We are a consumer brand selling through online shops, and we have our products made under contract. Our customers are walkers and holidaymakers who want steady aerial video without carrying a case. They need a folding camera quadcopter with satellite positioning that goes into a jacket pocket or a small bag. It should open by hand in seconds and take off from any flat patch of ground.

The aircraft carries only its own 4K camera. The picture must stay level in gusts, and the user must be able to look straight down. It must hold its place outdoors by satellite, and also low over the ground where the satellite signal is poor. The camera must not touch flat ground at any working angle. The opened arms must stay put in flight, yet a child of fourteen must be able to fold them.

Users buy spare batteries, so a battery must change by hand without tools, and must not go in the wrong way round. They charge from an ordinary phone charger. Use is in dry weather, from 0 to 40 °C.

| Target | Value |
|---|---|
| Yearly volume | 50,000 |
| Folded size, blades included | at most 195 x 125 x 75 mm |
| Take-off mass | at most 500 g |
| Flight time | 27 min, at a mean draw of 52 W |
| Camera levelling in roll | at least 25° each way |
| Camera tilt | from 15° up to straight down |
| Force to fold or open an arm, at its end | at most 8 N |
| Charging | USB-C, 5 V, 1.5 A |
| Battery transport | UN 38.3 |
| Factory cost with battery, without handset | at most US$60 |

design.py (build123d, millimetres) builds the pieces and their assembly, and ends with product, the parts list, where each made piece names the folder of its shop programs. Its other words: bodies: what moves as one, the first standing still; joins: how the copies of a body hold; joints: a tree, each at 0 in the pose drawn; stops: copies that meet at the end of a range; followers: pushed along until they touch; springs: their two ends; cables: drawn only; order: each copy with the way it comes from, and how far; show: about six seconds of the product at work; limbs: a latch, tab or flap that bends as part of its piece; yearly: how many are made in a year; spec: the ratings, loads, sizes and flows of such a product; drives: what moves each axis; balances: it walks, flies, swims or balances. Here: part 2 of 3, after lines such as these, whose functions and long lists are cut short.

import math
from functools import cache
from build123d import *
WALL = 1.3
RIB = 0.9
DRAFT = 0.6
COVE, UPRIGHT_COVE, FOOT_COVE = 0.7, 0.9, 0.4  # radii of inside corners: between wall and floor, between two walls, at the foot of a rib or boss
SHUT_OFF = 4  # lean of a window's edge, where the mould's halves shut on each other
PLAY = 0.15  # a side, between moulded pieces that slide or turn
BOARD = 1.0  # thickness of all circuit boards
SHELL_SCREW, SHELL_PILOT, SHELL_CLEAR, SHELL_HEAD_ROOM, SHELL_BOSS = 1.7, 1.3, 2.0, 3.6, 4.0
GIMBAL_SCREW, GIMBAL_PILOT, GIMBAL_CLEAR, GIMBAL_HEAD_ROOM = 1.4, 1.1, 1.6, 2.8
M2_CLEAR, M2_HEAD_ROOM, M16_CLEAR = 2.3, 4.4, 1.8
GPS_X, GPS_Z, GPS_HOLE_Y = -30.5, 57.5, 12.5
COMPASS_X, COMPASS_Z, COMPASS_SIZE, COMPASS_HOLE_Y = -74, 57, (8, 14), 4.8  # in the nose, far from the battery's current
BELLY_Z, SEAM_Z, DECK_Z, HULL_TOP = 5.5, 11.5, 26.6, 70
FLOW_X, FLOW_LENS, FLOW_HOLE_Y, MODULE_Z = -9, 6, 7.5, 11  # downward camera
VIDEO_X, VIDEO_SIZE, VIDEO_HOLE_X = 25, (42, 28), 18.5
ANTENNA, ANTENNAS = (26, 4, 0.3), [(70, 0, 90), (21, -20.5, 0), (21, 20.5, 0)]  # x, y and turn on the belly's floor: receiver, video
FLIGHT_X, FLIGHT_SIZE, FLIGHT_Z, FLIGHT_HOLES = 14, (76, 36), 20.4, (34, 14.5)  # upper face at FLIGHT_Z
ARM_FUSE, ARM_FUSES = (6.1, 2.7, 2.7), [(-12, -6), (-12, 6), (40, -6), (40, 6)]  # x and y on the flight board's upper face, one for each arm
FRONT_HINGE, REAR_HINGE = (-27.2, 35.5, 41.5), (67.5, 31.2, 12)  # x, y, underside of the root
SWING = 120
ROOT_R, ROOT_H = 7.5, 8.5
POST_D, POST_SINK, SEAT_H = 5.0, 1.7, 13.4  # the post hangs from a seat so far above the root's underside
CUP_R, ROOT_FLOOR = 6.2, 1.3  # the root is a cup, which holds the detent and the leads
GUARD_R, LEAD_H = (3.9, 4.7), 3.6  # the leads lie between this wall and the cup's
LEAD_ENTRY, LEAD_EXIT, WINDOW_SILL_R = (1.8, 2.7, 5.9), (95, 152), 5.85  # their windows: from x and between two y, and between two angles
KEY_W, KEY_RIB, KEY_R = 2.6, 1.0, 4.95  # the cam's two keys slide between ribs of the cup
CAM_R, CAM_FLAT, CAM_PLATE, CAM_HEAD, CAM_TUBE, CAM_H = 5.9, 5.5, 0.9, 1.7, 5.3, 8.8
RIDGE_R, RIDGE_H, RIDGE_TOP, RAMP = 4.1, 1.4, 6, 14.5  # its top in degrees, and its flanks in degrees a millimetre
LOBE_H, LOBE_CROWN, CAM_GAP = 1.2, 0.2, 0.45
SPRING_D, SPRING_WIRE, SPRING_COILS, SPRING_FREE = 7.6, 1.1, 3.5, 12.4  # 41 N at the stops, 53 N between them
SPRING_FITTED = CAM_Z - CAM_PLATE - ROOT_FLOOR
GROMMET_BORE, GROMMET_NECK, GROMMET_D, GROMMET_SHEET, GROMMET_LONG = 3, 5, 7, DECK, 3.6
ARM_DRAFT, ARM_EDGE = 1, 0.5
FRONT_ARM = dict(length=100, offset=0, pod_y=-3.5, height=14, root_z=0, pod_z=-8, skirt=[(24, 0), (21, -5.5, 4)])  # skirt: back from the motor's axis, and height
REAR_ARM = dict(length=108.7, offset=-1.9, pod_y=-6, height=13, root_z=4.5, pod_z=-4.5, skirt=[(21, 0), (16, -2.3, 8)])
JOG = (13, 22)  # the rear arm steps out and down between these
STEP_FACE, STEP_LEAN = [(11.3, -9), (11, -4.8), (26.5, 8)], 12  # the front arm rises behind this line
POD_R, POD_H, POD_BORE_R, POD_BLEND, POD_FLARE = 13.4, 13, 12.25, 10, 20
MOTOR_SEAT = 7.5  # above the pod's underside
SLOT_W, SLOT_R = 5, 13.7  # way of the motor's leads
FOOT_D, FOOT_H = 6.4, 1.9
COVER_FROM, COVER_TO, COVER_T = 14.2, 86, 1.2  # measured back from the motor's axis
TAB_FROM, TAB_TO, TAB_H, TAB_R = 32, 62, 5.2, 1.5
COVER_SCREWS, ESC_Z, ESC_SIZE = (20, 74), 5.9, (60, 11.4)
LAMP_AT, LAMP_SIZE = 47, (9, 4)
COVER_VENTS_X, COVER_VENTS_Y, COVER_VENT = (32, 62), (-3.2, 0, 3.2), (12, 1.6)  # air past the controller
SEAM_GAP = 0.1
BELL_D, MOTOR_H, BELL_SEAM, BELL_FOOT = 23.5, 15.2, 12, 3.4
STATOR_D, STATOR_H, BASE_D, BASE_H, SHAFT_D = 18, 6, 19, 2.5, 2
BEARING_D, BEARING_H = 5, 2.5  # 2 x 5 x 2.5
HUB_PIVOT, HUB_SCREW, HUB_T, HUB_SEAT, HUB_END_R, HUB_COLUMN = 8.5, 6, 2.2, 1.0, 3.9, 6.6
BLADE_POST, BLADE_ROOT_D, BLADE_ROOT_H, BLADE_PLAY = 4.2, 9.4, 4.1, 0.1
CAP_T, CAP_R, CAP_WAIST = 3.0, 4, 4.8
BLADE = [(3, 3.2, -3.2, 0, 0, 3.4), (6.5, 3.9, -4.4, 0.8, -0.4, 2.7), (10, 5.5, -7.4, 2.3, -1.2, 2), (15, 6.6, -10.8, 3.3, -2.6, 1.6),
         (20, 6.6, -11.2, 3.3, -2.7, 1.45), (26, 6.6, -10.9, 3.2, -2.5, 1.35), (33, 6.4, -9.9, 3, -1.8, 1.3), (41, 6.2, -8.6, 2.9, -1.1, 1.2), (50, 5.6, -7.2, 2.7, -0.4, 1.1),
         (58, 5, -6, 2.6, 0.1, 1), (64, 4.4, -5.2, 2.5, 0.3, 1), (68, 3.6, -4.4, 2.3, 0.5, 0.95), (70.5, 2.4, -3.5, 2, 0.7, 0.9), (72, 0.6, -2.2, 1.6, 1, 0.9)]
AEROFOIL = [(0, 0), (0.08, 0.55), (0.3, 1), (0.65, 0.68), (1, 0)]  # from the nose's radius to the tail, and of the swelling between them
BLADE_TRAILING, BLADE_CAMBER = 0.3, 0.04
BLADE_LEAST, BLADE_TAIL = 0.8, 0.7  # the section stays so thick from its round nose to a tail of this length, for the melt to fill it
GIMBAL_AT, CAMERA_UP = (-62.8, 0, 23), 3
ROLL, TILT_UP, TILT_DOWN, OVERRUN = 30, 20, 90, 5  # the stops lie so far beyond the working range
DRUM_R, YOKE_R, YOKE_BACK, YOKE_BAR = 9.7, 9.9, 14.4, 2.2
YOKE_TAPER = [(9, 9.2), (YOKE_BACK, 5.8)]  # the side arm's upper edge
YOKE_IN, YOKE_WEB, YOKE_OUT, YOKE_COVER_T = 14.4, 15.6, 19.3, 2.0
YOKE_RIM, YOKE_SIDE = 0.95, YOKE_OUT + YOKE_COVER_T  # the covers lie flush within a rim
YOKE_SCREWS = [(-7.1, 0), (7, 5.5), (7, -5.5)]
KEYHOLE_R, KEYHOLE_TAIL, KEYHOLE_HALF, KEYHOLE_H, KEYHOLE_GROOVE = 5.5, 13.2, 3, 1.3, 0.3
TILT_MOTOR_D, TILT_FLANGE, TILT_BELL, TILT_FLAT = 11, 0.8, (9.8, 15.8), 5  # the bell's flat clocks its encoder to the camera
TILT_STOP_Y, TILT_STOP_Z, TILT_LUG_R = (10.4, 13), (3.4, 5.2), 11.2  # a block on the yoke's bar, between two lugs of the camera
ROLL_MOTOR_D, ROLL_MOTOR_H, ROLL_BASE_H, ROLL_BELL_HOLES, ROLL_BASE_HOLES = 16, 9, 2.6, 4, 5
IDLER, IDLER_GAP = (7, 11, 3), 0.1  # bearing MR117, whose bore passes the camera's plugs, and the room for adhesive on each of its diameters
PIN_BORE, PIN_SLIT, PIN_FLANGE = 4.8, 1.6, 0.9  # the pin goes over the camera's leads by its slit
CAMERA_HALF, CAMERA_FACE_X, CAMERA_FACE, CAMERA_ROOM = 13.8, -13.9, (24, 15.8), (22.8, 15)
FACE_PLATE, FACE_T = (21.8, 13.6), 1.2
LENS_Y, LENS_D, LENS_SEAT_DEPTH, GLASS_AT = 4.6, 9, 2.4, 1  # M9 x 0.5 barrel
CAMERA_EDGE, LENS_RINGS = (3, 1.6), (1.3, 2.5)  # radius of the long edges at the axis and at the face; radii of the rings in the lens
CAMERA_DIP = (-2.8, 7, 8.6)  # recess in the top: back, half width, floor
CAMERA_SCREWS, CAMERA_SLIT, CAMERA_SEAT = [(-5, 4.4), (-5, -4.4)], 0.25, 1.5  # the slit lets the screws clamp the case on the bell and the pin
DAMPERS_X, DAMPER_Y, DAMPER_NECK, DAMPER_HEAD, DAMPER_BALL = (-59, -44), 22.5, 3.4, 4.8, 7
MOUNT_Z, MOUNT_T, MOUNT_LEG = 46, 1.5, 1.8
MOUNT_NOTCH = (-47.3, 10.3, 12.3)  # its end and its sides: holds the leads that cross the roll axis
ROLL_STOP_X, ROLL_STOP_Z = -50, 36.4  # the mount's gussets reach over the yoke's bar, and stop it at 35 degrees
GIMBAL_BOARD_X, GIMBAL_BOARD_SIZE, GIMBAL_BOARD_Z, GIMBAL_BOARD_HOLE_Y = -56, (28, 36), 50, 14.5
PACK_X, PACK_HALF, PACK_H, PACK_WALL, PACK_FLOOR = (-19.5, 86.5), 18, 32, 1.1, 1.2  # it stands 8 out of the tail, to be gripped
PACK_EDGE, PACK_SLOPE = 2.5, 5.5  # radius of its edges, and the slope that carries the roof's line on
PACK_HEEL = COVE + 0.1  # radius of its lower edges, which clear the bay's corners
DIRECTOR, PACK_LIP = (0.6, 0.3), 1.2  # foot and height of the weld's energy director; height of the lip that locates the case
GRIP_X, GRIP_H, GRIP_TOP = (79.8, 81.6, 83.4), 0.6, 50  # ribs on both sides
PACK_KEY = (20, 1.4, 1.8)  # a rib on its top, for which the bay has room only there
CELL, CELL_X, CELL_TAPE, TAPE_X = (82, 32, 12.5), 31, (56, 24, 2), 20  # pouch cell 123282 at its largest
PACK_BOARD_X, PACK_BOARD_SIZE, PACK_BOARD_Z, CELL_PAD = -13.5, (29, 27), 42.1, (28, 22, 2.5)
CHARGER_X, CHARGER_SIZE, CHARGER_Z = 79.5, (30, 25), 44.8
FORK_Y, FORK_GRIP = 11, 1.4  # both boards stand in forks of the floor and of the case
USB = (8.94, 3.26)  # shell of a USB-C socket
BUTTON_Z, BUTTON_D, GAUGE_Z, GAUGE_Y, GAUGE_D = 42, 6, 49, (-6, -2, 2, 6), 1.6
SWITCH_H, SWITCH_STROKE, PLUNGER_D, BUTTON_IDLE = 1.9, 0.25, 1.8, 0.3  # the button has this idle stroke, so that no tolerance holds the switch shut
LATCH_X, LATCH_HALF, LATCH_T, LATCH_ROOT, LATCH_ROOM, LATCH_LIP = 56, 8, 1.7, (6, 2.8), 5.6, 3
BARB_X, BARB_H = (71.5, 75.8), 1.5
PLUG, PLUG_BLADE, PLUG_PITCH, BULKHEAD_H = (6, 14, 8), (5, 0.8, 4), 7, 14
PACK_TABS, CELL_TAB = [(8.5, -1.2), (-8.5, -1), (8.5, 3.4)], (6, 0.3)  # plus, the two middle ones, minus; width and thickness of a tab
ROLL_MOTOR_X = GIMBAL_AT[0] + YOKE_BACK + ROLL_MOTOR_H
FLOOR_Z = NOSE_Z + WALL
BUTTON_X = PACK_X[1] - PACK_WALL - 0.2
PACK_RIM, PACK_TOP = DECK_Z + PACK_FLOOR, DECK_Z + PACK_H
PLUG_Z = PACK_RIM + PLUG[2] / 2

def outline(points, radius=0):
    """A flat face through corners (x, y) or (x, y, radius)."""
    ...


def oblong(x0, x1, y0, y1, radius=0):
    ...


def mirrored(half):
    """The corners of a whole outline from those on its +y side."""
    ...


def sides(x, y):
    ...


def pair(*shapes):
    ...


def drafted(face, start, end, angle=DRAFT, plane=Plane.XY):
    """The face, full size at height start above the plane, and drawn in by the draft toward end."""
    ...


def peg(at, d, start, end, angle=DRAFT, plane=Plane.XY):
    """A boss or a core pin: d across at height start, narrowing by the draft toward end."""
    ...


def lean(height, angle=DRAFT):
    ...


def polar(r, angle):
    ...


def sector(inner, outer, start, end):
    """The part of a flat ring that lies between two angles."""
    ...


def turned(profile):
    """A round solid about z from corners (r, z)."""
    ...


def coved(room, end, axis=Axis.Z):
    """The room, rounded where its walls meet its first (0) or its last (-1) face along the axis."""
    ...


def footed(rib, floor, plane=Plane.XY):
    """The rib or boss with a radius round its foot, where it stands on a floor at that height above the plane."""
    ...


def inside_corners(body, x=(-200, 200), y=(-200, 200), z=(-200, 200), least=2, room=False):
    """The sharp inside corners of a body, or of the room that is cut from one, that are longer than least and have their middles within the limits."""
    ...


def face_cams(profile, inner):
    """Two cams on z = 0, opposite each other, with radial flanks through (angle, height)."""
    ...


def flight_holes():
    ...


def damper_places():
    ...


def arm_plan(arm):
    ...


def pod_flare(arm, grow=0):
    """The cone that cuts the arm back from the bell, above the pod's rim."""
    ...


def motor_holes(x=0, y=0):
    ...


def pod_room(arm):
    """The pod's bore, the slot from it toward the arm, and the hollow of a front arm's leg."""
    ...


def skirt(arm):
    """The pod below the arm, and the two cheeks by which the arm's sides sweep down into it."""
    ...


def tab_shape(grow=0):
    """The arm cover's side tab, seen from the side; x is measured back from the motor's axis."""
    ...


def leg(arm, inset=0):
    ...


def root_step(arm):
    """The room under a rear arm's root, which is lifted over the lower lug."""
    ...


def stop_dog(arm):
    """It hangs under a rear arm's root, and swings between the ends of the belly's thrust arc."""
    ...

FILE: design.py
def arm_channel(arm):
    """The inside of the arm, open below; at its end the way for the motor's leads; at its sides the seats of the cover's tabs."""
    length, offset, height, half = arm["length"], arm["offset"], arm["height"], ROOT_R - WALL
    if arm["root_z"]:
        rooms = [drafted(outline([(ROOT_R + 0.1, -half + 0.1, 1), (JOG[0] - 2, -half + 0.1), (JOG[1] + 0.5, offset - half), (length, offset - half), (length, offset + half),
                                  (JOG[0] + 1, offset + half), (ROOT_R + 0.1, offset + half + 0.8)]), 0, height - WALL, ARM_DRAFT)]
    else:
        _, (x1, y1), (x2, y2) = STEP_FACE
        across = (x2 - x1) / (y2 - y1)
        rooms = [drafted(outline([(ROOT_R + 0.1, -half, 1), (length, -half), (length, half), (ROOT_R + 0.1, half)]), 0, ROOT_H - WALL, ARM_DRAFT),
                 drafted(outline([(x1 + 2.6, -half), (length, -half), (length, half), (x1 + 2.6 + across * (half - y1), half), (x1 + 2.6, y1)]), 0, height - WALL, ARM_DRAFT)]
    pod, y = peg((length, arm["pod_y"]), 2 * POD_R + 0.3, arm["pod_z"] + POD_H + 0.1, -1), arm["pod_y"] + 1
    return [*[coved(room, -1) - pod_flare(arm, WALL) - pod for room in rooms],
            drafted(oblong(length - SLOT_R - 3, length - SLOT_R + 0.2, y - SLOT_W / 2 + 0.2, y + SLOT_W / 2 - 0.2), 0, arm["pod_z"] + MOTOR_SEAT + 3.6),
            Pos(length, offset) * drafted(tab_shape(SEAM_GAP), -ROOT_R - 1, ROOT_R + 1, 0, Plane.XZ)]


def lead_ways(arm):
    """The two windows in the root's wall, open below: for the leads' way in from the arm, and out to the body."""
    low, high = arm["root_z"], arm["root_z"] + ROOT_FLOOR + LEAD_H
    (x, near, far), end = LEAD_ENTRY, ROOT_R + 1.5
    entry = outline([(x, near), (end, near), (end, far + arm["offset"] * (end - x) / (JOG[0] - 1)), (x, far)])  # it follows a rear arm's side, which keeps its full wall
    sill = peg((0, 0), 2 * (WINDOW_SILL_R + lean(high + 0.1 - low, 4)), high + 0.1, low - 0.1, 4)
    return [drafted(way, low, high, SHUT_OFF) - sill for way in (entry, sector(WINDOW_SILL_R - 1, ROOT_R + 1, *LEAD_EXIT))]


def root_cup(arm):
    """The room in the root. Four ribs key the cam, and a low wall keeps the leads off the spring."""
    floor, top = arm["root_z"] + ROOT_FLOOR, arm["root_z"] + ROOT_H
    near, far = KEY_W / 2 + 0.1, KEY_W / 2 + 0.1 + KEY_RIB
    rib = drafted(oblong(-ROOT_R, ROOT_R, near, far + 0.1), floor, top, 0.5)
    with BuildPart() as guard:
        add([peg((0, 0), 2 * GUARD_R[1], floor, floor + LEAD_H, 0.5) & drafted(oblong(-ROOT_R, ROOT_R, near + 0.3, ROOT_R), floor, top, 0), rib & peg((0, 0), 2 * ROOT_R, floor, floor + LEAD_H, 0)])
        add(peg((0, 0), 2 * GUARD_R[0] - 0.1, top, floor, 0.5), mode=Mode.SUBTRACT)
    cup = peg((0, 0), 2 * (CUP_R + lean(top - floor, 0.5)), top, floor, 0.5)
    with BuildPart() as room:
        add([coved(cup, 0), cup & drafted(oblong(-ROOT_R, ROOT_R, near + 0.3, ROOT_R), floor, top, 0)])  # the floor stays flat under the leads
        add([*pair(*(rib - peg((0, 0), 2 * KEY_R + 0.1, top, floor, 0.5)).solids()), guard.part], mode=Mode.SUBTRACT)
        add(peg((0, 0), POST_D + 2 * PLAY, floor + 0.1, arm["root_z"] - 1))
    return room.part


def upper_edges(body, above):
    """The outer edges at and above that height, where two faces meet at a corner."""
    def convex(edge):
        a, b = (face for face in body.faces() if edge in face.edges())
        first, second = (face.normal_at(edge @ 0.5) for face in (a, b))
        return first.get_angle(second) > 20 and not body.is_inside(edge @ 0.5 + (first - second) * 0.05)

    return [edge for edge in body.edges() if edge.bounding_box().min.Z > above - 0.1 and convex(edge)]


def make_arm(arm, mirror_it):
    length, offset, height, root_z, pod_z = (arm[k] for k in ("length", "offset", "height", "root_z", "pod_z"))
    pod, seat = (length, arm["pod_y"]), pod_z + MOTOR_SEAT
    with BuildPart() as part:
        add(drafted(arm_plan(arm), 0, height, ARM_DRAFT))
        add(pod_flare(arm), mode=Mode.SUBTRACT)
        if not root_z:  # a front arm's root is a tongue that passes under the shoulder
            add(drafted(outline([(-20, -12), (STEP_FACE[0][0] + 1, -12), *[(x + 1, y) for x, y in STEP_FACE[1:]], (STEP_FACE[-1][0] + 1, 12), (-20, 12)]), height + 0.1, ROOT_H, STEP_LEAN), mode=Mode.SUBTRACT)
        (chamfer if root_z else fillet)(upper_edges(part.part, pod_z + POD_H), ARM_EDGE)
        add(skirt(arm))
        if root_z:  # rear arm
            add(root_step(arm), mode=Mode.SUBTRACT)
            add(stop_dog(arm))
            add(peg(pod, FOOT_D + 0.3, pod_z + 0.5, FOOT_H - REAR_HINGE[2] + root_z, 3))
        else:
            add(leg(arm))
        # inside of the arm, with bosses for the controller and the cover
        add(arm_channel(arm), mode=Mode.SUBTRACT)
        for back in COVER_SCREWS:
            add(footed(peg((length - back, offset), SHELL_BOSS, height - WALL / 2, ESC_Z + BOARD), height - WALL))
            add(peg((length - back, offset), SHELL_PILOT + 0.05, ESC_Z + BOARD, height - 1, 0.5), mode=Mode.SUBTRACT)
        # pod: bore, motor seats, screw holes
        bore, *ways = pod_room(arm)
        add(coved(bore, 0), mode=Mode.SUBTRACT)
        add([footed(peg(at, M2_HEAD_ROOM + 2.4, pod_z + WALL / 2, seat), pod_z + WALL) for at in motor_holes(*pod)])
        add(ways, mode=Mode.SUBTRACT)
        for at in motor_holes(*pod):
            add([peg(at, M2_HEAD_ROOM + 0.1, pod_z, seat - 1.6), peg(at, M2_CLEAR, seat - 2, seat + 1, 0)], mode=Mode.SUBTRACT)
        add(root_cup(arm), mode=Mode.SUBTRACT)
        add(lead_ways(arm), mode=Mode.SUBTRACT)
    return part.part.mirror(Plane.XZ) if mirror_it else part.part


def make_front_left_arm():
    return make_arm(FRONT_ARM, False)


def make_front_right_arm():
    return make_arm(FRONT_ARM, True)


def make_rear_left_arm():
    return make_arm(REAR_ARM, True)


def make_rear_right_arm():
    return make_arm(REAR_ARM, False)


def make_arm_cover():
    """Origin under the motor's axis, on the arm's middle line."""
    half = ROOT_R - WALL - SEAM_GAP
    with BuildPart() as cover:
        add(drafted(oblong(-COVER_TO, -COVER_FROM, -half, half, 0.5), 0, COVER_T, ARM_DRAFT))
        section = outline([(-ROOT_R, 0), (ROOT_R, 0), (ROOT_R - lean(TAB_H + 1, ARM_DRAFT), TAB_H + 1), (half + 0.15, TAB_H + 1), (half, COVER_T),
                           (-half, COVER_T), (-half - 0.15, TAB_H + 1), (-ROOT_R + lean(TAB_H + 1, ARM_DRAFT), TAB_H + 1)])
        add(drafted(section, -COVER_TO, -COVER_FROM, 0, Plane.YZ) & drafted(tab_shape(), -ROOT_R - 1, ROOT_R + 1, 0, Plane.XZ))
        for back in COVER_SCREWS:
            add(peg((-back, 0), SHELL_HEAD_ROOM + 2, COVER_T / 2, ESC_Z))
            add([peg((-back, 0), SHELL_HEAD_ROOM, 0, ESC_Z - 1.1), peg((-back, 0), SHELL_CLEAR, 0, ESC_Z, 0)], mode=Mode.SUBTRACT)
        with BuildSketch():
            with Locations((-LAMP_AT, 0)):
                SlotOverall(*LAMP_SIZE)
            with Locations(*[(-back, y) for back in COVER_VENTS_X for y in COVER_VENTS_Y]):
                SlotOverall(*COVER_VENT)
        extrude(amount=COVER_T, mode=Mode.SUBTRACT)
    return cover.part


def make_lamp_lens():
    with BuildPart() as lens:
        with BuildSketch():
            SlotOverall(LAMP_SIZE[0] - 0.1, LAMP_SIZE[1] - 0.1)
        extrude(amount=COVER_T)
        with BuildSketch(Plane.XY.offset(COVER_T)):
            SlotOverall(LAMP_SIZE[0] + 2.4, LAMP_SIZE[1] + 2.4)
        extrude(amount=1, taper=2)
    return lens.part


def make_detent_cam():
    """Its face lies on z = 0, with the lobes above it; below, a tube takes the spring and carries the two keys."""
    flank = lambda height: SWING / 2 - RIDGE_TOP / 2 - RAMP * (height - CAM_GAP)
    rise = [(-flank(-0.1), -0.1), (-flank(LOBE_H), LOBE_H)]
    with BuildPart() as cam:
        add(turned([(0, 0), (CAM_R, 0), (CAM_R, -CAM_HEAD), (CAM_R - 0.07, 0.4 - CAM_H), (CAM_R - 0.5, -CAM_H), (0, -CAM_H)]))
        add(face_cams([*rise, (0, LOBE_H + LOBE_CROWN), *[(-angle, height) for angle, height in reversed(rise)]], GUARD_R[0]))
        beside_keys = drafted(oblong(-CAM_R - 1, CAM_R + 1, KEY_W / 2 - 0.05, CAM_R + 1), -CAM_H, -CAM_HEAD, 0.5)
        add(pair(beside_keys - peg((0, 0), 2 * (KEY_R - PLAY), -CAM_HEAD, -CAM_TUBE, 0.5)), mode=Mode.SUBTRACT)
        add([peg((0, 0), 2 * GUARD_R[0] + 0.1, -CAM_H, -CAM_PLATE, 0.5), peg((0, 0), POST_D + 0.5, 0, -CAM_HEAD, 0)], mode=Mode.SUBTRACT)
        add(drafted(oblong(-CAM_R, CAM_R, CAM_FLAT, CAM_R + 1), 0, -CAM_HEAD, 0), mode=Mode.SUBTRACT)  # room for the gate's scar
    return cam.part


def make_grommet():
    bore, neck, rim, sheet, end = (size / 2 for size in (GROMMET_BORE, GROMMET_NECK, GROMMET_D, GROMMET_SHEET, GROMMET_LONG))
    half = [(bore, end), (rim, end, 0.6), (rim, sheet), (neck, sheet)]
    with BuildPart() as grommet:
        add(turned([*half, *[(p[0], -p[1], *p[2:]) for p in reversed(half)]]))
    return grommet.part


def make_detent_spring():
    """The room that the fitted coil takes."""
    with BuildPart() as spring:
        with BuildSketch():
            Circle(SPRING_D / 2)
            Circle(SPRING_D / 2 - SPRING_WIRE, mode=Mode.SUBTRACT)
        extrude(amount=SPRING_FITTED)
    return spring.part


# ================================================================ rotors
BLADE_Z = HUB_T + BLADE_PLAY + BLADE_ROOT_H / 2
CAP_Z = HUB_T + BLADE_ROOT_H + 2 * BLADE_PLAY


def make_hub():
    with BuildPart() as hub:
        with BuildSketch() as plan:
            SlotCenterToCenter(2 * HUB_PIVOT, 2 * HUB_END_R, 90)
            SlotCenterToCenter(2 * HUB_SCREW, M2_HEAD_ROOM + 2.2)
            fillet(plan.vertices().filter_by(lambda v: 3 < abs(v.X) < 5 and 2 < abs(v.Y) < 5), 1.5)
        extrude(amount=HUB_T, taper=2)
        add(peg((0, 0), HUB_COLUMN, HUB_T, CAP_Z))
        for at in sides(0, HUB_PIVOT):
            add(peg(at, BLADE_POST, HUB_T, CAP_Z))
            add(peg(at, SHELL_PILOT + 0.05, CAP_Z, 0, 0.5), mode=Mode.SUBTRACT)
        add([peg((0, 0), SHAFT_D + 0.05, 0, 3, 0), peg((0, 0), 3.6, CAP_Z, 3)], mode=Mode.SUBTRACT)  # centres on the motor's shaft
        for x in (-HUB_SCREW, HUB_SCREW):
            add([peg((x, 0), M2_CLEAR, 0, HUB_T, 0), peg((x, 0), M2_HEAD_ROOM, HUB_T, HUB_SEAT, 0)], mode=Mode.SUBTRACT)
    return hub.part


def make_hub_cap():
    def bow_tie(inset):
        r, end = CAP_R - inset, HUB_PIVOT + CAP_R - inset
        half = [(r, end, r - 0.05), (r + 0.5, 4.2, 1), (r - 0.3, 2.8, 1), (CAP_WAIST - inset, 0, 2)]
        half = [*half, *[(x, -y, k) for x, y, k in reversed(half[:-1])]]
        return outline([*half, *[(-x, y, k) for x, y, k in reversed(half)]])

    with BuildPart() as cap:
        add(drafted(bow_tie(0), 0, CAP_T, 2))
        add(drafted(bow_tie(0.95), CAP_T, CAP_T - 0.4, 0), mode=Mode.SUBTRACT)
        with BuildSketch(Plane.XY.offset(CAP_T - 0.4)):
            with Locations((0, 0), *sides(0, HUB_PIVOT)):
                Circle(2.6)
            Rectangle(RIB, 2 * HUB_PIVOT)
        extrude(amount=0.4)
        add(peg((0, 0), 2.8, CAP_T, 0), mode=Mode.SUBTRACT)
        for at in sides(0, HUB_PIVOT):
            add([peg(at, SHELL_CLEAR - 0.1, 0, CAP_T, 0), peg(at, SHELL_HEAD_ROOM - 0.2, CAP_T, CAP_T - 1.5, 0)], mode=Mode.SUBTRACT)
    return cap.part


def blade_section(row):
    """An aerofoil: a round nose, a cambered middle line, and a tail that runs out to a thin trailing edge but for the neck."""
    x, lead, trail, lead_z, trail_z, thick = row
    chord, least, edge = lead - trail, max(BLADE_LEAST, thick - 1.3), max(BLADE_TRAILING, thick - 1.7)
    middle = lambda s: Vector(x, lead - s, lead_z + (trail_z - lead_z) * s / chord + 4 * BLADE_CAMBER * s * (1 - s / chord))
    body = [(least / 2 + along * (chord - least / 2 - BLADE_TAIL), least + share * (thick - least)) for along, share in AEROFOIL]
    upper, lower = ([middle(s) + Vector(0, 0, way * t / 2) for s, t in [*body, (chord, edge)]] for way in (1, -1))
    faces = [Edge.make_spline(face[:-1], parameters=[along for along, _ in AEROFOIL]) for face in (upper, lower)]
    nose = Edge.make_spline([lower[0], middle(0), upper[0]], [-(faces[1] % 0) * 0.8 * least, (faces[0] % 0) * 0.8 * least], parameters=[0, 1, 2], scale=False)
    return Wire([nose, faces[0], *Wire.make_polygon([*upper[-2:], *lower[:-3:-1]], close=False).edges(), faces[1]])


def make_blade(clockwise=False):
    """Along +x from its pivot. Drawn for anticlockwise turning: the high leading edge lies toward +y."""
    with BuildPart() as blade:
        add(Solid.make_loft([blade_section(row) for row in BLADE]))
        add([peg((0, 0), BLADE_ROOT_D, 0, way * BLADE_ROOT_H / 2, 1) for way in (-1, 1)])
        add(peg((0, 0), BLADE_POST + 2 * BLADE_PLAY + 0.05, -BLADE_ROOT_H, BLADE_ROOT_H / 2 + 0.1, 0.5), mode=Mode.SUBTRACT)
    return blade.part.mirror(Plane.XZ) if clockwise else blade.part


def make_motor_base():
    with BuildPart() as base:
        with BuildSketch():
            Circle(BASE_D / 2)
            with Locations(*motor_holes()):
                Circle(1, mode=Mode.SUBTRACT)
        extrude(amount=BASE_H)
        add(peg((0, 0), BEARING_D + 2, 0, BELL_SEAM, 0))
        add([peg((0, 0), BEARING_D - 1, 0, BELL_SEAM, 0), peg((0, 0), BEARING_D, 0, BEARING_H + 0.5, 0), peg((0, 0), BEARING_D, BELL_SEAM - BEARING_H, BELL_SEAM, 0)], mode=Mode.SUBTRACT)
    return base.part


def make_motor_bearing():
    with BuildPart() as bearing:
        with BuildSketch():
            Circle(BEARING_D / 2)
            Circle(SHAFT_D / 2 + 0.02, mode=Mode.SUBTRACT)
        extrude(amount=BEARING_H)
    return bearing.part


def make_motor_windings():
    low = BELL_FOOT + 1.4
    with BuildPart() as stator:
        with BuildSketch(Plane.XY.offset(low)):
            Circle(STATOR_D / 2)
            with PolarLocations(STATOR_D / 2 - 1.5, 12, 15):
                Rectangle(4.5, 0.8, mode=Mode.SUBTRACT)
        extrude(amount=STATOR_H)
        with BuildSketch(Plane.XY.offset(low - 1.2)):
            with PolarLocations(STATOR_D / 2 - 2.4, 12):
                RectangleRounded(3, 2.2, 0.6)
        extrude(amount=STATOR_H + 2.4)
        add(peg((0, 0), BEARING_D + 2, 0, MOTOR_H, 0), mode=Mode.SUBTRACT)
    return stator.part


def make_motor_bell():
    r, top = BELL_D / 2, MOTOR_H
    with BuildPart() as bell:
        add(turned([(r - 1, BELL_FOOT), (r, BELL_FOOT), (r, BELL_SEAM - 0.15), (r - 0.15, BELL_SEAM), (r, BELL_SEAM + 0.15), (r, top - 0.8), (r - 0.8, top),
                    (SHAFT_D / 2, top), (SHAFT_D / 2, top + 2.8), (0, top + 2.8), (0, 0.2), (1.6, 0.2), (1.6, 0.45), (SHAFT_D / 2, 0.45),
                    (SHAFT_D / 2, BELL_SEAM + 0.05), (1.6, BELL_SEAM + 0.05), (1.6, top - 2.6), (r - 1, top - 2.6)]))
        with BuildSketch(Plane.XY.offset(BELL_FOOT + 0.9)):  # fourteen magnets
            with PolarLocations(STATOR_D / 4 + r / 2 - 0.2, 14):
                Rectangle(r - STATOR_D / 2 - 0.9, 3.2)
        extrude(amount=STATOR_H + 1)
        with BuildSketch(Plane.XY.offset(top)):  # air windows and the hub's tapped holes
            with PolarLocations(7.2, 4, 45):
                SlotOverall(6, 3.6, 90)
            with Locations((-HUB_SCREW, 0), (HUB_SCREW, 0)):
                Circle(1)
        extrude(amount=-2.6, mode=Mode.SUBTRACT)
    return bell.part


# ================================================================ gimbal
ACROSS = Plane(origin=(0, 0, 0), x_dir=(1, 0, 0), z_dir=(0, 1, 0))  # heights are y; the outlines drawn on it are symmetric


def yoke_side(inset=0):
    (x1, z1), (x2, z2) = YOKE_TAPER
    r = YOKE_R - inset
    tangent = polar(r, 90 - math.degrees(math.atan2(YOKE_R - z1, x1)))
    with BuildSketch() as side:
        Circle(r)
        add(outline(mirrored([(0, 0), tangent, (x1 - 0.3 * inset, z1 - inset, 3), (x2 - inset, z2 - 0.55 * inset, 1)])))
    return side.face()


def yoke_fork():
    """The room for the camera, between the drums."""
    return coved(drafted(oblong(-YOKE_IN - lean(20), YOKE_IN + lean(20), -20, 20), -20, YOKE_BACK - YOKE_BAR, DRAFT, Plane.YZ), -1, Axis.X)


def yoke_pocket(side):
    """The inside of a drum, with its bosses left standing: the left takes the tilt motor, the right the bearing."""
    boss_top = YOKE_OUT - (TILT_FLANGE if side < 0 else 0)
    with BuildPart() as room:
        add(drafted(yoke_side(YOKE_RIM), side * YOKE_SIDE, side * YOKE_OUT, DRAFT, ACROSS))
        add(coved(drafted(yoke_side(YOKE_RIM + 0.35), side * YOKE_OUT, side * YOKE_WEB, DRAFT, ACROSS), -(side < 0), Axis.Y))
        add([footed(peg(at, 3.4, side * (YOKE_WEB - 0.5), side * boss_top, DRAFT, ACROSS), side * YOKE_WEB, ACROSS) for at in YOKE_SCREWS], mode=Mode.SUBTRACT)
        if side < 0:
            add(peg((0, 0), TILT_MOTOR_D + 0.5, -YOKE_OUT, -YOKE_IN + 0.4, DRAFT, ACROSS))
        else:
            add(footed(peg((0, 0), IDLER[1] + 2.4, YOKE_WEB - 0.5, YOKE_WEB + IDLER[2], DRAFT, ACROSS), YOKE_WEB, ACROSS), mode=Mode.SUBTRACT)
            add([peg((0, 0), IDLER[1] + IDLER_GAP, YOKE_OUT, YOKE_WEB, 0, ACROSS), peg((0, 0), IDLER[1] - 1, YOKE_OUT, YOKE_IN - 0.4, 0, ACROSS)])
        add([peg(at, GIMBAL_PILOT + 0.03, side * YOKE_OUT, side * (YOKE_IN - 0.4), 0.5, ACROSS) for at in YOKE_SCREWS])
        add(drafted(oblong(YOKE_BACK - 2, YOKE_BACK + 1, -1.7, 1.7), side * YOKE_SIDE, side * YOKE_WEB, 3, ACROSS))  # way out for the lead
    return room.part


def three_holes(r):
    return [polar(r, 120 * k) for k in range(3)]


def make_yoke():
    with BuildPart() as yoke:
        add(drafted(yoke_side(), -YOKE_SIDE, YOKE_SIDE, 0, ACROSS))
        fillet(yoke.edges().filter_by(Plane.XZ), 0.3)
        add(yoke_fork(), mode=Mode.SUBTRACT)
        add(drafted(oblong(*TILT_STOP_Y, *TILT_STOP_Z), YOKE_BACK - YOKE_BAR + 0.1, DRUM_R - 2, DRAFT, Plane.YZ) - peg((0, 0), 2 * DRUM_R + 0.6, 0, YOKE_IN, 0, ACROSS))  # tilt stop
        add([*yoke_pocket(-1).solids(), *yoke_pocket(1).solids()], mode=Mode.SUBTRACT)
        add([peg(at, M16_CLEAR, YOKE_BACK - YOKE_BAR, YOKE_BACK, 0, Plane.YZ) for at in three_holes(ROLL_BELL_HOLES)], mode=Mode.SUBTRACT)
    return yoke.part

def make_yoke_cover():
    def keyhole(inset):
        with BuildSketch() as shape:
            Circle(KEYHOLE_R - inset)
            add(oblong(0, KEYHOLE_TAIL - inset, inset - KEYHOLE_HALF, KEYHOLE_HALF - inset, KEYHOLE_HALF - inset - 0.2))
            fillet(shape.vertices().filter_by_position(Axis.X, 3.5, KEYHOLE_R), 1.5 + inset)
        return shape.face()

    top = YOKE_COVER_T + KEYHOLE_H
    with BuildPart() as cover:
        add(drafted(yoke_side(YOKE_RIM + SEAM_GAP), 0, YOKE_COVER_T, 1))
        add(drafted(keyhole(-KEYHOLE_GROOVE), YOKE_COVER_T, YOKE_COVER_T - KEYHOLE_GROOVE, 0), mode=Mode.SUBTRACT)
        add(drafted(keyhole(0), YOKE_COVER_T - KEYHOLE_GROOVE, top, 3))
        fillet(cover.edges().group_by(Axis.Z)[-1], 0.9)
        add(drafted(keyhole(1.1), 0, top - 1.1, 0), mode=Mode.SUBTRACT)  # room for the lead
        for at in YOKE_SCREWS:
            add([peg(at, GIMBAL_CLEAR, 0, top, 0), peg(at, GIMBAL_HEAD_ROOM, RIB, top, 0)], mode=Mode.SUBTRACT)
    return cover.part


def camera_bores():
    """Seats of the tilt motor's bell, with its flat, and of the hollow pin, half in each half of the case."""
    bell = peg((0, 0), TILT_MOTOR_D, -CAMERA_HALF - 1, -TILT_BELL[0] + 0.3, 0, ACROSS) & drafted(oblong(-20, 20, -20, 20), -20, TILT_FLAT + 0.05, 0, Plane.YZ)
    return [bell, peg((0, 0), IDLER[0] - IDLER_GAP, CAMERA_HALF + 1, CAMERA_ROOM[0] / 2 - 1, 0, ACROSS)]


def camera_bosses(r, wall, start):
    """Round the camera's screws and out to the wall, from x = start to the parting."""
    return [drafted(outline([(y - r, z - way * r, r - 0.2), (y + r, z - way * r, r - 0.2), (y + r, way * wall), (y - r, way * wall)]), start, 0, DRAFT, Plane.YZ)
            for (y, z), way in zip(CAMERA_SCREWS, (1, -1))]


def tilt_lugs():
    """On the camera's back: the upper one meets the yoke's stop as the camera looks up, the lower one as it looks down."""
    low, high = (math.degrees(math.asin(z / r)) for z, r in zip(TILT_STOP_Z, (TILT_LUG_R, DRUM_R + 0.3)))
    lugs = []
    for angle in (high + TILT_UP + OVERRUN, low - TILT_DOWN - OVERRUN):
        foot, tip = polar(DRUM_R - 1, angle), polar(TILT_LUG_R, angle)
        side = outline([foot, tip, (CAMERA_SLIT, tip[1] + math.copysign(lean(tip[0], 1), angle)), (CAMERA_SLIT, math.copysign(DRUM_R - 1, angle))])
        lugs.append(drafted(side, -TILT_STOP_Y[1], -TILT_STOP_Y[0], 0, Plane.XZ) & drafted(oblong(TILT_STOP_Y[0] + 0.05, TILT_STOP_Y[1] - 0.05, -20, 20), 0, DRUM_R, 1, Plane.YZ))
    return lugs


def make_camera_front():
    back = CAMERA_FACE_X + LENS_SEAT_DEPTH
    with BuildPart() as case:
        for x, size, r in zip((0, CAMERA_FACE_X), ((2 * CAMERA_HALF, 2 * DRUM_R), CAMERA_FACE), CAMERA_EDGE):
            with BuildSketch(Plane.YZ.offset(x)):
                RectangleRounded(*size, r)
        loft(ruled=True)
        fillet(case.edges().group_by(Axis.X)[0], 0.4)
        x, half, z = CAMERA_DIP
        add(drafted(oblong(-half - 0.1, half + 0.1, z - 0.12, z + 4, 0.6), CAMERA_FACE_X, x, DRAFT, Plane.YZ), mode=Mode.SUBTRACT)
        add(drafted(oblong(-FACE_PLATE[0] / 2 - 0.1, FACE_PLATE[0] / 2 + 0.1, -FACE_PLATE[1] / 2 - 0.1, FACE_PLATE[1] / 2 + 0.1, 0.8), CAMERA_FACE_X, CAMERA_FACE_X + FACE_T, 0, Plane.YZ), mode=Mode.SUBTRACT)
        add(drafted(oblong(-CAMERA_ROOM[0] / 2, CAMERA_ROOM[0] / 2, -CAMERA_ROOM[1] / 2, CAMERA_ROOM[1] / 2, 1.2), 0, back, 2.5, Plane.YZ), mode=Mode.SUBTRACT)
        add(camera_bosses(GIMBAL_HEAD_ROOM / 2 + 1.15, CAMERA_ROOM[1] / 2 + 0.2, back - 0.2))
        fillet(inside_corners(case.part, x=(back - 0.1, 0), z=(-CAMERA_ROOM[1] / 2, CAMERA_ROOM[1] / 2)), COVE)
        for at in CAMERA_SCREWS:  # the screws go in from the front, and the face covers them
            add([peg(at, GIMBAL_HEAD_ROOM + 0.25, CAMERA_FACE_X + FACE_T, -CAMERA_SEAT, DRAFT, Plane.YZ), peg(at, GIMBAL_CLEAR, -2, 0, 0, Plane.YZ)], mode=Mode.SUBTRACT)
        add([*camera_bores(), peg((LENS_Y, 0), LENS_D + 0.1, CAMERA_FACE_X, back + 0.1, 0, Plane.YZ)], mode=Mode.SUBTRACT)
        add(peg((-LENS_Y, 0), 3, CAMERA_FACE_X, back + COVE, 0, Plane.YZ), mode=Mode.SUBTRACT)  # room for the scar of the face's gate
    return case.part


def make_camera_back():
    with BuildPart() as case:
        add(peg((0, 0), 2 * DRUM_R, -CAMERA_HALF, CAMERA_HALF, 0, ACROSS))
        add(drafted(oblong(-CAMERA_HALF, CAMERA_HALF, -DRUM_R - 2, DRUM_R + 2), CAMERA_SLIT, DRUM_R + 1, 1, Plane.YZ), mode=Mode.INTERSECT)
        room = peg((0, 0), 2 * (DRUM_R - 1.6), -CAMERA_HALF, CAMERA_HALF, 0, ACROSS) & drafted(oblong(-CAMERA_ROOM[0] / 2, CAMERA_ROOM[0] / 2, -DRUM_R, DRUM_R), 0, DRUM_R, 1, Plane.YZ)
        add(tilt_lugs())
        add(room - camera_bosses(1.8, DRUM_R, DRUM_R), mode=Mode.SUBTRACT)
        add([peg(at, GIMBAL_PILOT + 0.05, CAMERA_SLIT, 6, 0.5, Plane.YZ) for at in CAMERA_SCREWS], mode=Mode.SUBTRACT)
        add(camera_bores(), mode=Mode.SUBTRACT)
    return case.part


def make_camera_face():
    with BuildPart() as face:
        with BuildSketch():
            RectangleRounded(*FACE_PLATE, 0.7)
            with Locations((LENS_Y, 0)):
                Circle(LENS_D / 2 + 0.15, mode=Mode.SUBTRACT)
        extrude(amount=FACE_T)
    return face.part


def make_tilt_pin():
    length = YOKE_WEB + IDLER[2] - CAMERA_ROOM[0] / 2
    with BuildPart() as pin:
        with BuildSketch(Plane.XZ):
            r, bore = (IDLER[0] - IDLER_GAP) / 2, PIN_BORE / 2
            Polygon((bore - 0.08, -length), (r - 0.3, -length), (r, 0.3 - length), (r, 0), (r + 0.5, 0), (r + 0.45, PIN_FLANGE), (bore, PIN_FLANGE), align=None)
        revolve(axis=Axis.Z)
        add(drafted(oblong(-r - 1, 0, -PIN_SLIT / 2, PIN_SLIT / 2), PIN_FLANGE, -length, 0), mode=Mode.SUBTRACT)
    return pin.part


def make_gimbal_mount():
    front, back, top = DAMPERS_X[0] - 4, ROLL_MOTOR_X + MOUNT_LEG, MOUNT_Z + MOUNT_T
    ear, r, z = DAMPER_Y + 4, ROLL_MOTOR_D / 2 + 0.3, GIMBAL_AT[2]
    with BuildPart() as mount:
        with BuildSketch(Plane.XY.offset(MOUNT_Z)):
            add(outline(mirrored([(front, ear, 3.9), (DAMPERS_X[1] + 4, ear, 3.9), (DAMPERS_X[1] + 4, r + 5, 2), (back, r + 1)])))
            with Locations(*damper_places()):
                Circle(DAMPER_NECK / 2, mode=Mode.SUBTRACT)
            with Locations((GIMBAL_BOARD_X - 1, 0)):
                RectangleRounded(8, 18, 3, mode=Mode.SUBTRACT)
            add(pair(oblong(MOUNT_NOTCH[0], back, *MOUNT_NOTCH[1:], 0.9)), mode=Mode.SUBTRACT)
        extrude(amount=MOUNT_T)
        face = outline([(-r - 0.6, MOUNT_Z + 0.5), (-r, z - r, r - 0.2), (r, z - r, r - 0.2), (r + 0.6, MOUNT_Z + 0.5)])
        side = outline([(ROLL_MOTOR_X, 0), (back, 0), (back, MOUNT_Z + 0.5), (ROLL_MOTOR_X - 0.3, MOUNT_Z + 0.5), (ROLL_MOTOR_X, z + r + 0.5)])
        add(drafted(face, ROLL_MOTOR_X - 1, back, 0, Plane.YZ) & drafted(side, -20, 20, 0, Plane.XZ))
        gusset = drafted(outline([(ROLL_MOTOR_X + 0.5, z + r + 1), (ROLL_MOTOR_X + 0.5, MOUNT_Z + 0.5), (ROLL_STOP_X - 0.3, MOUNT_Z + 0.5),
                                  (ROLL_STOP_X, ROLL_STOP_Z), (ROLL_STOP_X + 4, ROLL_STOP_Z)]), -20, 20, 0, Plane.XZ)
        add(pair(gusset & drafted(oblong(ROLL_STOP_X - 1, back, r - 2.3, r - 0.8), MOUNT_Z + 0.5, z + r)))
        fillet(inside_corners(mount.part, x=(ROLL_STOP_X, ROLL_MOTOR_X), z=(ROLL_STOP_Z, top)), COVE)
        add([peg((y, z + h), M16_CLEAR, ROLL_MOTOR_X, back, 0, Plane.YZ) for y, h in three_holes(ROLL_BASE_HOLES)], mode=Mode.SUBTRACT)
        for at in sides(GIMBAL_BOARD_X, GIMBAL_BOARD_HOLE_Y):
            add(footed(peg(at, SHELL_BOSS + 0.1, top - 0.5, GIMBAL_BOARD_Z), top))
            add(peg(at, SHELL_PILOT + 0.1, GIMBAL_BOARD_Z, MOUNT_Z, 0.5), mode=Mode.SUBTRACT)
    return mount.part


def make_damper():
    neck, head, ball = DAMPER_NECK / 2, DAMPER_HEAD / 2, DAMPER_BALL / 2
    high = MOUNT_Z - FLOOR_Z
    with BuildPart() as damper:
        add(turned([(1, -WALL - 1.2), (neck, -WALL - 1.2), (head, -WALL), (neck, -WALL), (neck, 0), (head + 0.2, 0), (ball + 0.4, high / 2, 3), (head + 0.2, high),
                    (neck, high), (neck, high + MOUNT_T), (head, high + MOUNT_T), (neck, high + MOUNT_T + 1.2), (1, high + MOUNT_T + 1.2), (1, high - 0.8), (ball - 0.6, high / 2, 2), (1, 0.8)]))
    return damper.part


def small_stator(d, start, end):
    """Nine wound teeth on a bearing tube."""
    with BuildPart() as stator:
        with BuildSketch(Plane.XY.offset(start)):
            Circle(d / 2)
            with PolarLocations(d / 2, 9):
                Rectangle(d * 0.4, 0.6, mode=Mode.SUBTRACT)
        extrude(amount=end - start)
    return stator.part


def make_roll_motor_stator():
    with BuildPart() as stator:
        with BuildSketch():
            Circle(ROLL_MOTOR_D / 2)
            with Locations(*three_holes(ROLL_BASE_HOLES)):
                Circle(0.8, mode=Mode.SUBTRACT)
        extrude(amount=ROLL_BASE_H)
        add([peg((0, 0), 5, 0, ROLL_MOTOR_H - 2.6, 0), small_stator(ROLL_MOTOR_D - 3.4, ROLL_BASE_H + 0.5, ROLL_MOTOR_H - 2.8)])
        add([peg((0, 0), SHAFT_D + 0.04, 0, ROLL_MOTOR_H, 0), peg((0, 0), 3.6, 0, 0.6, 0)], mode=Mode.SUBTRACT)
    return stator.part


def make_roll_motor_rotor():
    r, top = ROLL_MOTOR_D / 2, ROLL_MOTOR_H
    with BuildPart() as rotor:
        add(turned([(r - 1.5, ROLL_BASE_H + 0.3), (r, ROLL_BASE_H + 0.3), (r, top - 0.4), (r - 0.4, top), (0, top), (0, 0.2), (1.6, 0.2), (1.6, 0.55), (1, 0.55),
                    (1, top - 2.55), (2, top - 2.55), (2, top - 2.4), (r - 1.5, top - 2.4)]))
        add([peg((x, -y), 1.6, top, top - 2.4, 0) for x, y in three_holes(ROLL_BELL_HOLES)], mode=Mode.SUBTRACT)
    return rotor.part


def make_tilt_motor_stator():
    """Its flange's outer face lies on z = 0."""
    inner, outer = (YOKE_OUT - y for y in TILT_BELL)
    with BuildPart() as stator:
        with BuildSketch():
            Circle(TILT_MOTOR_D / 2 + 0.6)
            for x, y in YOKE_SCREWS:
                with Locations((x / 2, y / 2)):
                    SlotCenterToCenter(math.hypot(x, y), 2.5, math.degrees(math.atan2(y, x)))
            with Locations(*YOKE_SCREWS):
                Circle(GIMBAL_CLEAR / 2, mode=Mode.SUBTRACT)
        extrude(amount=TILT_FLANGE)
        add([peg((0, 0), TILT_MOTOR_D, 0, outer - 0.3, 0), peg((0, 0), 4, 0, inner - 1.2, 0), small_stator(TILT_MOTOR_D - 2.8, outer + 0.4, inner - 1.5)])
        add([peg((0, 0), 1.54, 0, inner, 0), peg((0, 0), 3, 0, 0.6, 0)], mode=Mode.SUBTRACT)
    return stator.part


def make_tilt_motor_rotor():
    inner, outer = (YOKE_OUT - y for y in TILT_BELL)
    r = TILT_MOTOR_D / 2
    with BuildPart() as rotor:
        add(turned([(r - 1.2, outer), (r, outer), (r, inner - 0.4), (r - 0.4, inner), (0, inner), (0, 0.2), (1.3, 0.2), (1.3, 0.55), (0.75, 0.55),
                    (0.75, inner - 1.15), (1.5, inner - 1.15), (1.5, inner - 1), (r - 1.2, inner - 1)]))
        add(drafted(oblong(TILT_FLAT, r + 1, -r, r), outer, inner, 0), mode=Mode.SUBTRACT)
    return rotor.part


def make_idler_ring(outer):
    bore, d, width = IDLER
    with BuildPart() as ring:
        with BuildSketch():
            Circle(d / 2 if outer else bore / 2 + 0.6)
            Circle(bore / 2 + 0.65 if outer else bore / 2, mode=Mode.SUBTRACT)
        extrude(amount=width)
    return ring.part


def make_camera_module():
    """Looks along +z; the lens holder bears on z = 0."""
    with BuildPart() as module:
        add([drafted(oblong(-5, 5, -5, 5, 0.8), 0, -9, 0), drafted(oblong(-6, 6, -6, 6, 1), -9, -10, 0)])
        add(peg((0, 0), LENS_D, 0, LENS_SEAT_DEPTH - 0.1, 0))
        add(peg((0, 0), LENS_D - 1, LENS_SEAT_DEPTH, GLASS_AT, 0), mode=Mode.SUBTRACT)
    return module.part


def make_camera_lens():
    r = LENS_D / 2 - 0.5
    with BuildPart() as lens:
        with BuildSketch(Plane.XZ):
            with BuildLine():
                Polyline((0, 1.6), (0, 0), (r, 0), (r, 0.7))
                TangentArc((0, 1.6), (r, 0.7), tangent=(1, 0))
            make_face()
            with Locations(*[(ring, 1.6 - 0.9 * (ring / r) ** 2) for ring in LENS_RINGS]):
                Rectangle(0.2, 0.4, mode=Mode.SUBTRACT)
        revolve(axis=Axis.Z)
    return lens.part


# ================================================================ battery
def pack_plan(inset=0):
    return oblong(PACK_X[0] + inset, PACK_X[1] - inset, inset - PACK_HALF, PACK_HALF - inset, PACK_EDGE - inset)


def pack_body(inset=0):
    """The case from its rim up, set in by inset."""
    top, corner = PACK_TOP - inset, PACK_X[1] - PACK_SLOPE - lean(inset, 22.5)
    with BuildPart() as body:
        add(drafted(oblong(PACK_X[0] + inset, PACK_X[1] - inset, inset - PACK_HALF, PACK_HALF - inset), PACK_RIM, top, 0.5))
        add(drafted(outline([(corner - 1, top + 1), (corner + 9, top + 1), (corner + 9, top - 9)]), -20, 20, 0, Plane.XZ), mode=Mode.SUBTRACT)
        fillet(body.edges().filter_by(lambda edge: edge.center().Z > PACK_RIM + 1), PACK_EDGE - inset)
    return body.part


def pack_rear_holes():
    """For the button and the four charge lamps."""
    return [peg(at, d, PACK_X[1] + 1, PACK_X[1] - PACK_WALL - 0.6, 0, Plane.YZ) for at, d in [((0, BUTTON_Z), BUTTON_D + 2 * PLAY), *[((y, GAUGE_Z), GAUGE_D) for y in GAUGE_Y]]]


def pack_notches():
    """For the socket and for the latch; the latter's top ends the latch's lift."""
    return [drafted(oblong(PACK_X[0] - 1, PACK_X[0] + 3, -PLUG[1] / 2 - 0.6, PLUG[1] / 2 + 0.6), PACK_RIM, PLUG_Z + PLUG[2] / 2 + 0.1, 3),
            drafted(oblong(PACK_X[1] - 4, PACK_X[1] + 1, -LATCH_HALF - 1, LATCH_HALF + 1), PACK_RIM, DECK_Z + LATCH_ROOM, 3)]


def board_forks(base, way):
    """Ribs that stand on the floor (way 1) or hang from the case's top (way -1), each with a flared slot for a board's edge."""
    forks = []
    for x, size, z in ((PACK_BOARD_X, PACK_BOARD_SIZE, PACK_BOARD_Z), (CHARGER_X, CHARGER_SIZE, CHARGER_Z)):
        edge = z - way * size[1] / 2
        tip, seat, middle = edge + way * FORK_GRIP, edge - (way < 0) * way * PLAY, x + BOARD / 2
        slot = [(BOARD / 2 + 0.05, seat), (BOARD / 2 + 0.07, tip - way * 0.4), (BOARD / 2 + 0.4, tip)]
        slot = outline([*[(middle + u, v) for u, v in slot], *[(middle - u, v) for u, v in reversed(slot)]])
        forks += pair(drafted(oblong(x - WALL, x + BOARD + WALL, FORK_Y, FORK_Y + WALL), base, tip, 0.5) - drafted(slot, -20, 20, 0, Plane.XZ))
    return forks


def make_battery_case():
    long, wide, high = PACK_KEY
    with BuildPart() as case:
        add(pack_body())
        add(pair(*[drafted(oblong(x - RIB / 2 - 0.2, x + RIB / 2 + 0.2, PACK_HALF - PACK_WALL, PACK_HALF + GRIP_H), PACK_RIM, GRIP_TOP, 0.5) for x in GRIP_X]))
        add(drafted(oblong(PACK_X[0] + PACK_EDGE + 0.5, PACK_X[0] + long, -wide / 2, wide / 2, 0.6), PACK_TOP - 0.5, PACK_TOP + high, 3))
        add(pack_body(PACK_WALL), mode=Mode.SUBTRACT)
        add([fork & pack_body(PACK_WALL / 2) for fork in board_forks(PACK_TOP, -1)])
        add(pack_notches() + pack_rear_holes(), mode=Mode.SUBTRACT)
        x, y = CHARGER_X - USB[1] / 2, USB[0] / 2 + 0.3
        add(drafted(oblong(x - USB[1] / 2 - 0.3, x + USB[1] / 2 + 0.3, -y, y, 0.8), PACK_TOP, PACK_TOP - PACK_WALL - 0.1, 0), mode=Mode.SUBTRACT)
    return case.part


def make_battery_floor():
    end, (foot, high) = PACK_X[1], DIRECTOR
    ring = lambda outer, inner, top, angle: drafted(pack_plan(outer), PACK_RIM, top, angle) - drafted(pack_plan(inner - lean(top - PACK_RIM, angle)), top, PACK_RIM, angle)
    with BuildPart() as floor:
        add(drafted(pack_plan(), DECK_Z, PACK_RIM, 0))
        fillet(floor.edges().group_by(Axis.Z)[0], PACK_HEEL)
        # the case stands on the ledge outside the lip; the energy director on that ledge is drawn as moulded, and melts into the case's rim
        add(ring(PACK_WALL + SEAM_GAP, PACK_WALL + SEAM_GAP + RIB + 0.1, PACK_RIM + PACK_LIP, 2))
        add(ring((PACK_WALL - foot) / 2, (PACK_WALL + foot) / 2, PACK_RIM + high, 42))
        add(pack_notches() + [drafted(oblong(PACK_X[0] + PACK_WALL, PACK_X[0] + 3, -PLUG[1] / 2 - 1.9, PLUG[1] / 2 + 1.9), PACK_RIM, PLUG_Z, 0)], mode=Mode.SUBTRACT)
        add(board_forks(PACK_RIM, 1))
        add(drafted(oblong(PACK_BOARD_X + BOARD + 0.05, PACK_BOARD_X + BOARD + 0.05 + WALL, -PLUG[1] / 2, PLUG[1] / 2), PACK_RIM, PLUG_Z - 2, 0.5))  # backs the socket
        # latch: root, tongue, barb, lip, and a skirt that closes the case's notch
        add(drafted(oblong(LATCH_X - LATCH_ROOT[0], LATCH_X, -FORK_Y - 2, FORK_Y + 2, 1), PACK_RIM, DECK_Z + LATCH_ROOT[1], 3))
        add(drafted(oblong(LATCH_X - 1, end, -LATCH_HALF - 0.5, LATCH_HALF + 0.5), DECK_Z, DECK_Z + LATCH_T, 0))
        add(pair(drafted(oblong(LATCH_X, end + 1, LATCH_HALF, LATCH_HALF + 1, 0.45), DECK_Z, DECK_Z + LATCH_T, 0)), mode=Mode.SUBTRACT)
        barb = [(BARB_X[0], DECK_Z + 0.1), (BARB_X[1] - 0.6, DECK_Z - BARB_H), (BARB_X[1], DECK_Z - BARB_H), (BARB_X[1], DECK_Z + 0.1)]
        add(drafted(outline(barb), -LATCH_HALF + 1, LATCH_HALF - 1, 0, Plane.XZ))
        add(drafted(oblong(end - 2, end - 0.2, -LATCH_HALF + 0.3, LATCH_HALF - 0.3, 0.8), DECK_Z, DECK_Z - LATCH_LIP, 2))
        add(drafted(oblong(end - PACK_WALL - 1.7, end - PACK_WALL - 0.5, -LATCH_HALF + 0.3, LATCH_HALF - 0.3), DECK_Z + LATCH_T, DECK_Z + LATCH_ROOM, 1))
    return floor.part


def make_battery_button():
    with BuildPart() as button:
        with BuildSketch(Plane.XZ):
            r = BUTTON_D / 2
            stem = CHARGER_X + BOARD + SWITCH_H + BUTTON_IDLE - BUTTON_X
            Polygon((0, stem), (1.2, stem), (1.25, -1), (r + 1, -1), (r + 1, 0), (r, 0), (r - 0.03, 1.7), (r - 0.4, 2), (0, 2), align=None)
        revolve(axis=Axis.Z)
    return button.part


def make_tact_switch():
    with BuildPart() as switch:
        Box(4.2, 2.8, SWITCH_H - SWITCH_STROKE, align=(Align.CENTER, Align.CENTER, Align.MIN))
        add(peg((0, 0), PLUNGER_D + 0.06, SWITCH_H, SWITCH_H - SWITCH_STROKE - 1, 0), mode=Mode.SUBTRACT)
    return switch.part


def make_switch_plunger():
    with BuildPart() as plunger:
        add(peg((0, 0), PLUNGER_D, SWITCH_H, SWITCH_H - 1, 0))
    return plunger.part


def make_cell():
    with BuildPart() as cell:
        Box(*CELL, align=(Align.CENTER, Align.CENTER, Align.MIN))
        fillet(cell.edges().filter_by(Axis.X), 2.5)
    return cell.part


def make_cell_tape():
    with BuildPart() as tape:
        Box(*CELL_TAPE, align=(Align.CENTER, Align.CENTER, Align.MIN))
    return tape.part


def make_cell_pad():
    """Lies between the battery board and the cells, slit for their tabs."""
    with BuildPart() as pad:
        with BuildSketch():
            Rectangle(*CELL_PAD[:2])
            with Locations(*PACK_TABS):
                SlotOverall(CELL_TAB[0] + 1.5, 1.2, mode=Mode.SUBTRACT)
        extrude(amount=-CELL_PAD[2])
    return pad.part


def plug_blades(socket):
    """The plug's two pointed blades, or the socket's two flared slots."""
    long, thick, high = PLUG_BLADE
    half = [(-1, thick / 2 + 1.4), (0.7, thick / 2), (long + 0.3, thick / 2)] if socket else [(-1, thick / 2), (long - 0.8, thick / 2), (long, 0.1)]
    return [Pos(0, y) * drafted(outline(mirrored(half)), -high / 2 - 0.5 * socket, high / 2 + 0.5 * socket, 0) for y in (-PLUG_PITCH / 2, PLUG_PITCH / 2)]


def make_battery_plug():
    with BuildPart() as plug:
        Box(*PLUG, align=(Align.MAX, Align.CENTER, Align.CENTER))
        add(drafted(oblong(-WALL - 1.3, -WALL - 0.25, -PLUG[1] / 2 - 1.5, PLUG[1] / 2 + 1.5), -PLUG[2] / 2, PLUG[2] / 2, 0))
        add(plug_blades(False))
    return plug.part


def make_battery_socket():
    with BuildPart() as socket:
        Box(*PLUG, align=(Align.MIN, Align.CENTER, Align.CENTER))
        add(drafted(oblong(PACK_WALL + 0.15, PACK_WALL + 1.15, -PLUG[1] / 2 - 1.5, PLUG[1] / 2 + 1.5), -PLUG[2] / 2, PLUG[2] / 2, 0))
        add(plug_blades(True), mode=Mode.SUBTRACT)
    return socket.part


# ================================================================ boards and modules
def bare_board(size, holes=(), radius=1.5):
    with BuildPart() as board:
        with BuildSketch():
            RectangleRounded(*size, radius)
            if holes:
                with Locations(*holes):
                    Circle(SHELL_CLEAR / 2, mode=Mode.SUBTRACT)
        extrude(amount=BOARD)
    return board.part


FLIGHT_BOARD_HOLES = [(x - FLIGHT_X, y) for x, y in flight_holes()]
ESC_HOLES = [(sum(COVER_SCREWS) / 2 - back, 0) for back in COVER_SCREWS]
GIMBAL_BOARD_HOLES = sides(0, GIMBAL_BOARD_HOLE_Y)


def make_flight_board():
    return bare_board(FLIGHT_SIZE, FLIGHT_BOARD_HOLES)


def make_speed_controller_board():
    return bare_board(ESC_SIZE, ESC_HOLES)


def make_gimbal_board():
    return bare_board(GIMBAL_BOARD_SIZE, GIMBAL_BOARD_HOLES)


def make_battery_board():
    return bare_board(PACK_BOARD_SIZE)


def make_charger_board():
    return bare_board(CHARGER_SIZE)


def make_compass_module():
    with BuildPart() as module:
        add(bare_board(COMPASS_SIZE, sides(0, COMPASS_HOLE_Y)))
        add(drafted(oblong(-3, 0, -1.5, 1.5), 0, -1, 0))
    return module.part


def make_gps_module():
    with BuildPart() as module:
        add(bare_board((20, 30), sides(0, GPS_HOLE_Y)))
        add([drafted(oblong(-9, 9, -9, 9, 1.5), BOARD, BOARD + 4, 0), drafted(oblong(-7, 3, -6, 6, 0.5), 0, -2.4, 0), drafted(oblong(5, 9.5, -4, 4), 0, -2.9, 0)])
    return module.part


def make_video_module():
    with BuildPart() as module:
        add(bare_board(VIDEO_SIZE, [(-VIDEO_HOLE_X, 0), (VIDEO_HOLE_X, 0)]))
        add([drafted(oblong(-12, 14, -10, 10, 1), BOARD, BOARD + 2.2, 0), drafted(oblong(-20.5, -16, 4, 12), BOARD, BOARD + 2, 0), drafted(oblong(-20.5, -16, -12, -4), BOARD, BOARD + 2, 0)])
    return module.part


def make_flow_module():
    with BuildPart() as module:
        add(bare_board((12, 20), sides(0, FLOW_HOLE_Y)))
        add([drafted(oblong(-4, 4, -4, 4, 0.5), 0, -3, 0), peg((0, 0), FLOW_LENS, 0, BELLY_Z + 0.3 - MODULE_Z, 0), drafted(oblong(-5.5, -1.5, -3, 3), BOARD, BOARD + 2, 0)])
    return module.part


def make_antenna():
    with BuildPart() as antenna:
        Box(*ANTENNA, align=(Align.CENTER, Align.CENTER, Align.MIN))
    return antenna.part


def make_arm_fuse():
    with BuildPart() as fuse:
        Box(*ARM_FUSE, align=(Align.CENTER, Align.CENTER, Align.MIN))
    return fuse.part


def make_foot():
    with BuildPart() as foot:
        Cylinder(FOOT_D / 2, FOOT_H, align=(Align.CENTER, Align.CENTER, Align.MAX))
        fillet(foot.edges().group_by(Axis.Z)[0], 0.8)
    return foot.part


def make_screw(d, length, tapping=True):
    """Pan head with a cross recess: thread-forming, or ISO 7045."""
    head, high = (0.95 * d, 0.83 * d) if tapping else (d, 0.8 * d)
    tip = [(0, -length), (0.1 * d, -length), (d / 2, 0.8 * d - length)] if tapping else [(0, -length), (0.38 * d, -length), (d / 2, 0.12 * d - length)]
    with BuildPart() as screw:
        add(turned([*tip, (d / 2, 0), (head, 0), (head, 0.55 * high), (0.65 * head, high), (0, high)]))
        with BuildSketch(Plane.XY.offset(high)):
            Rectangle(d, d / 4)
            Rectangle(d / 4, d)
        extrude(amount=-high / 2, mode=Mode.SUBTRACT)
    return screw.part
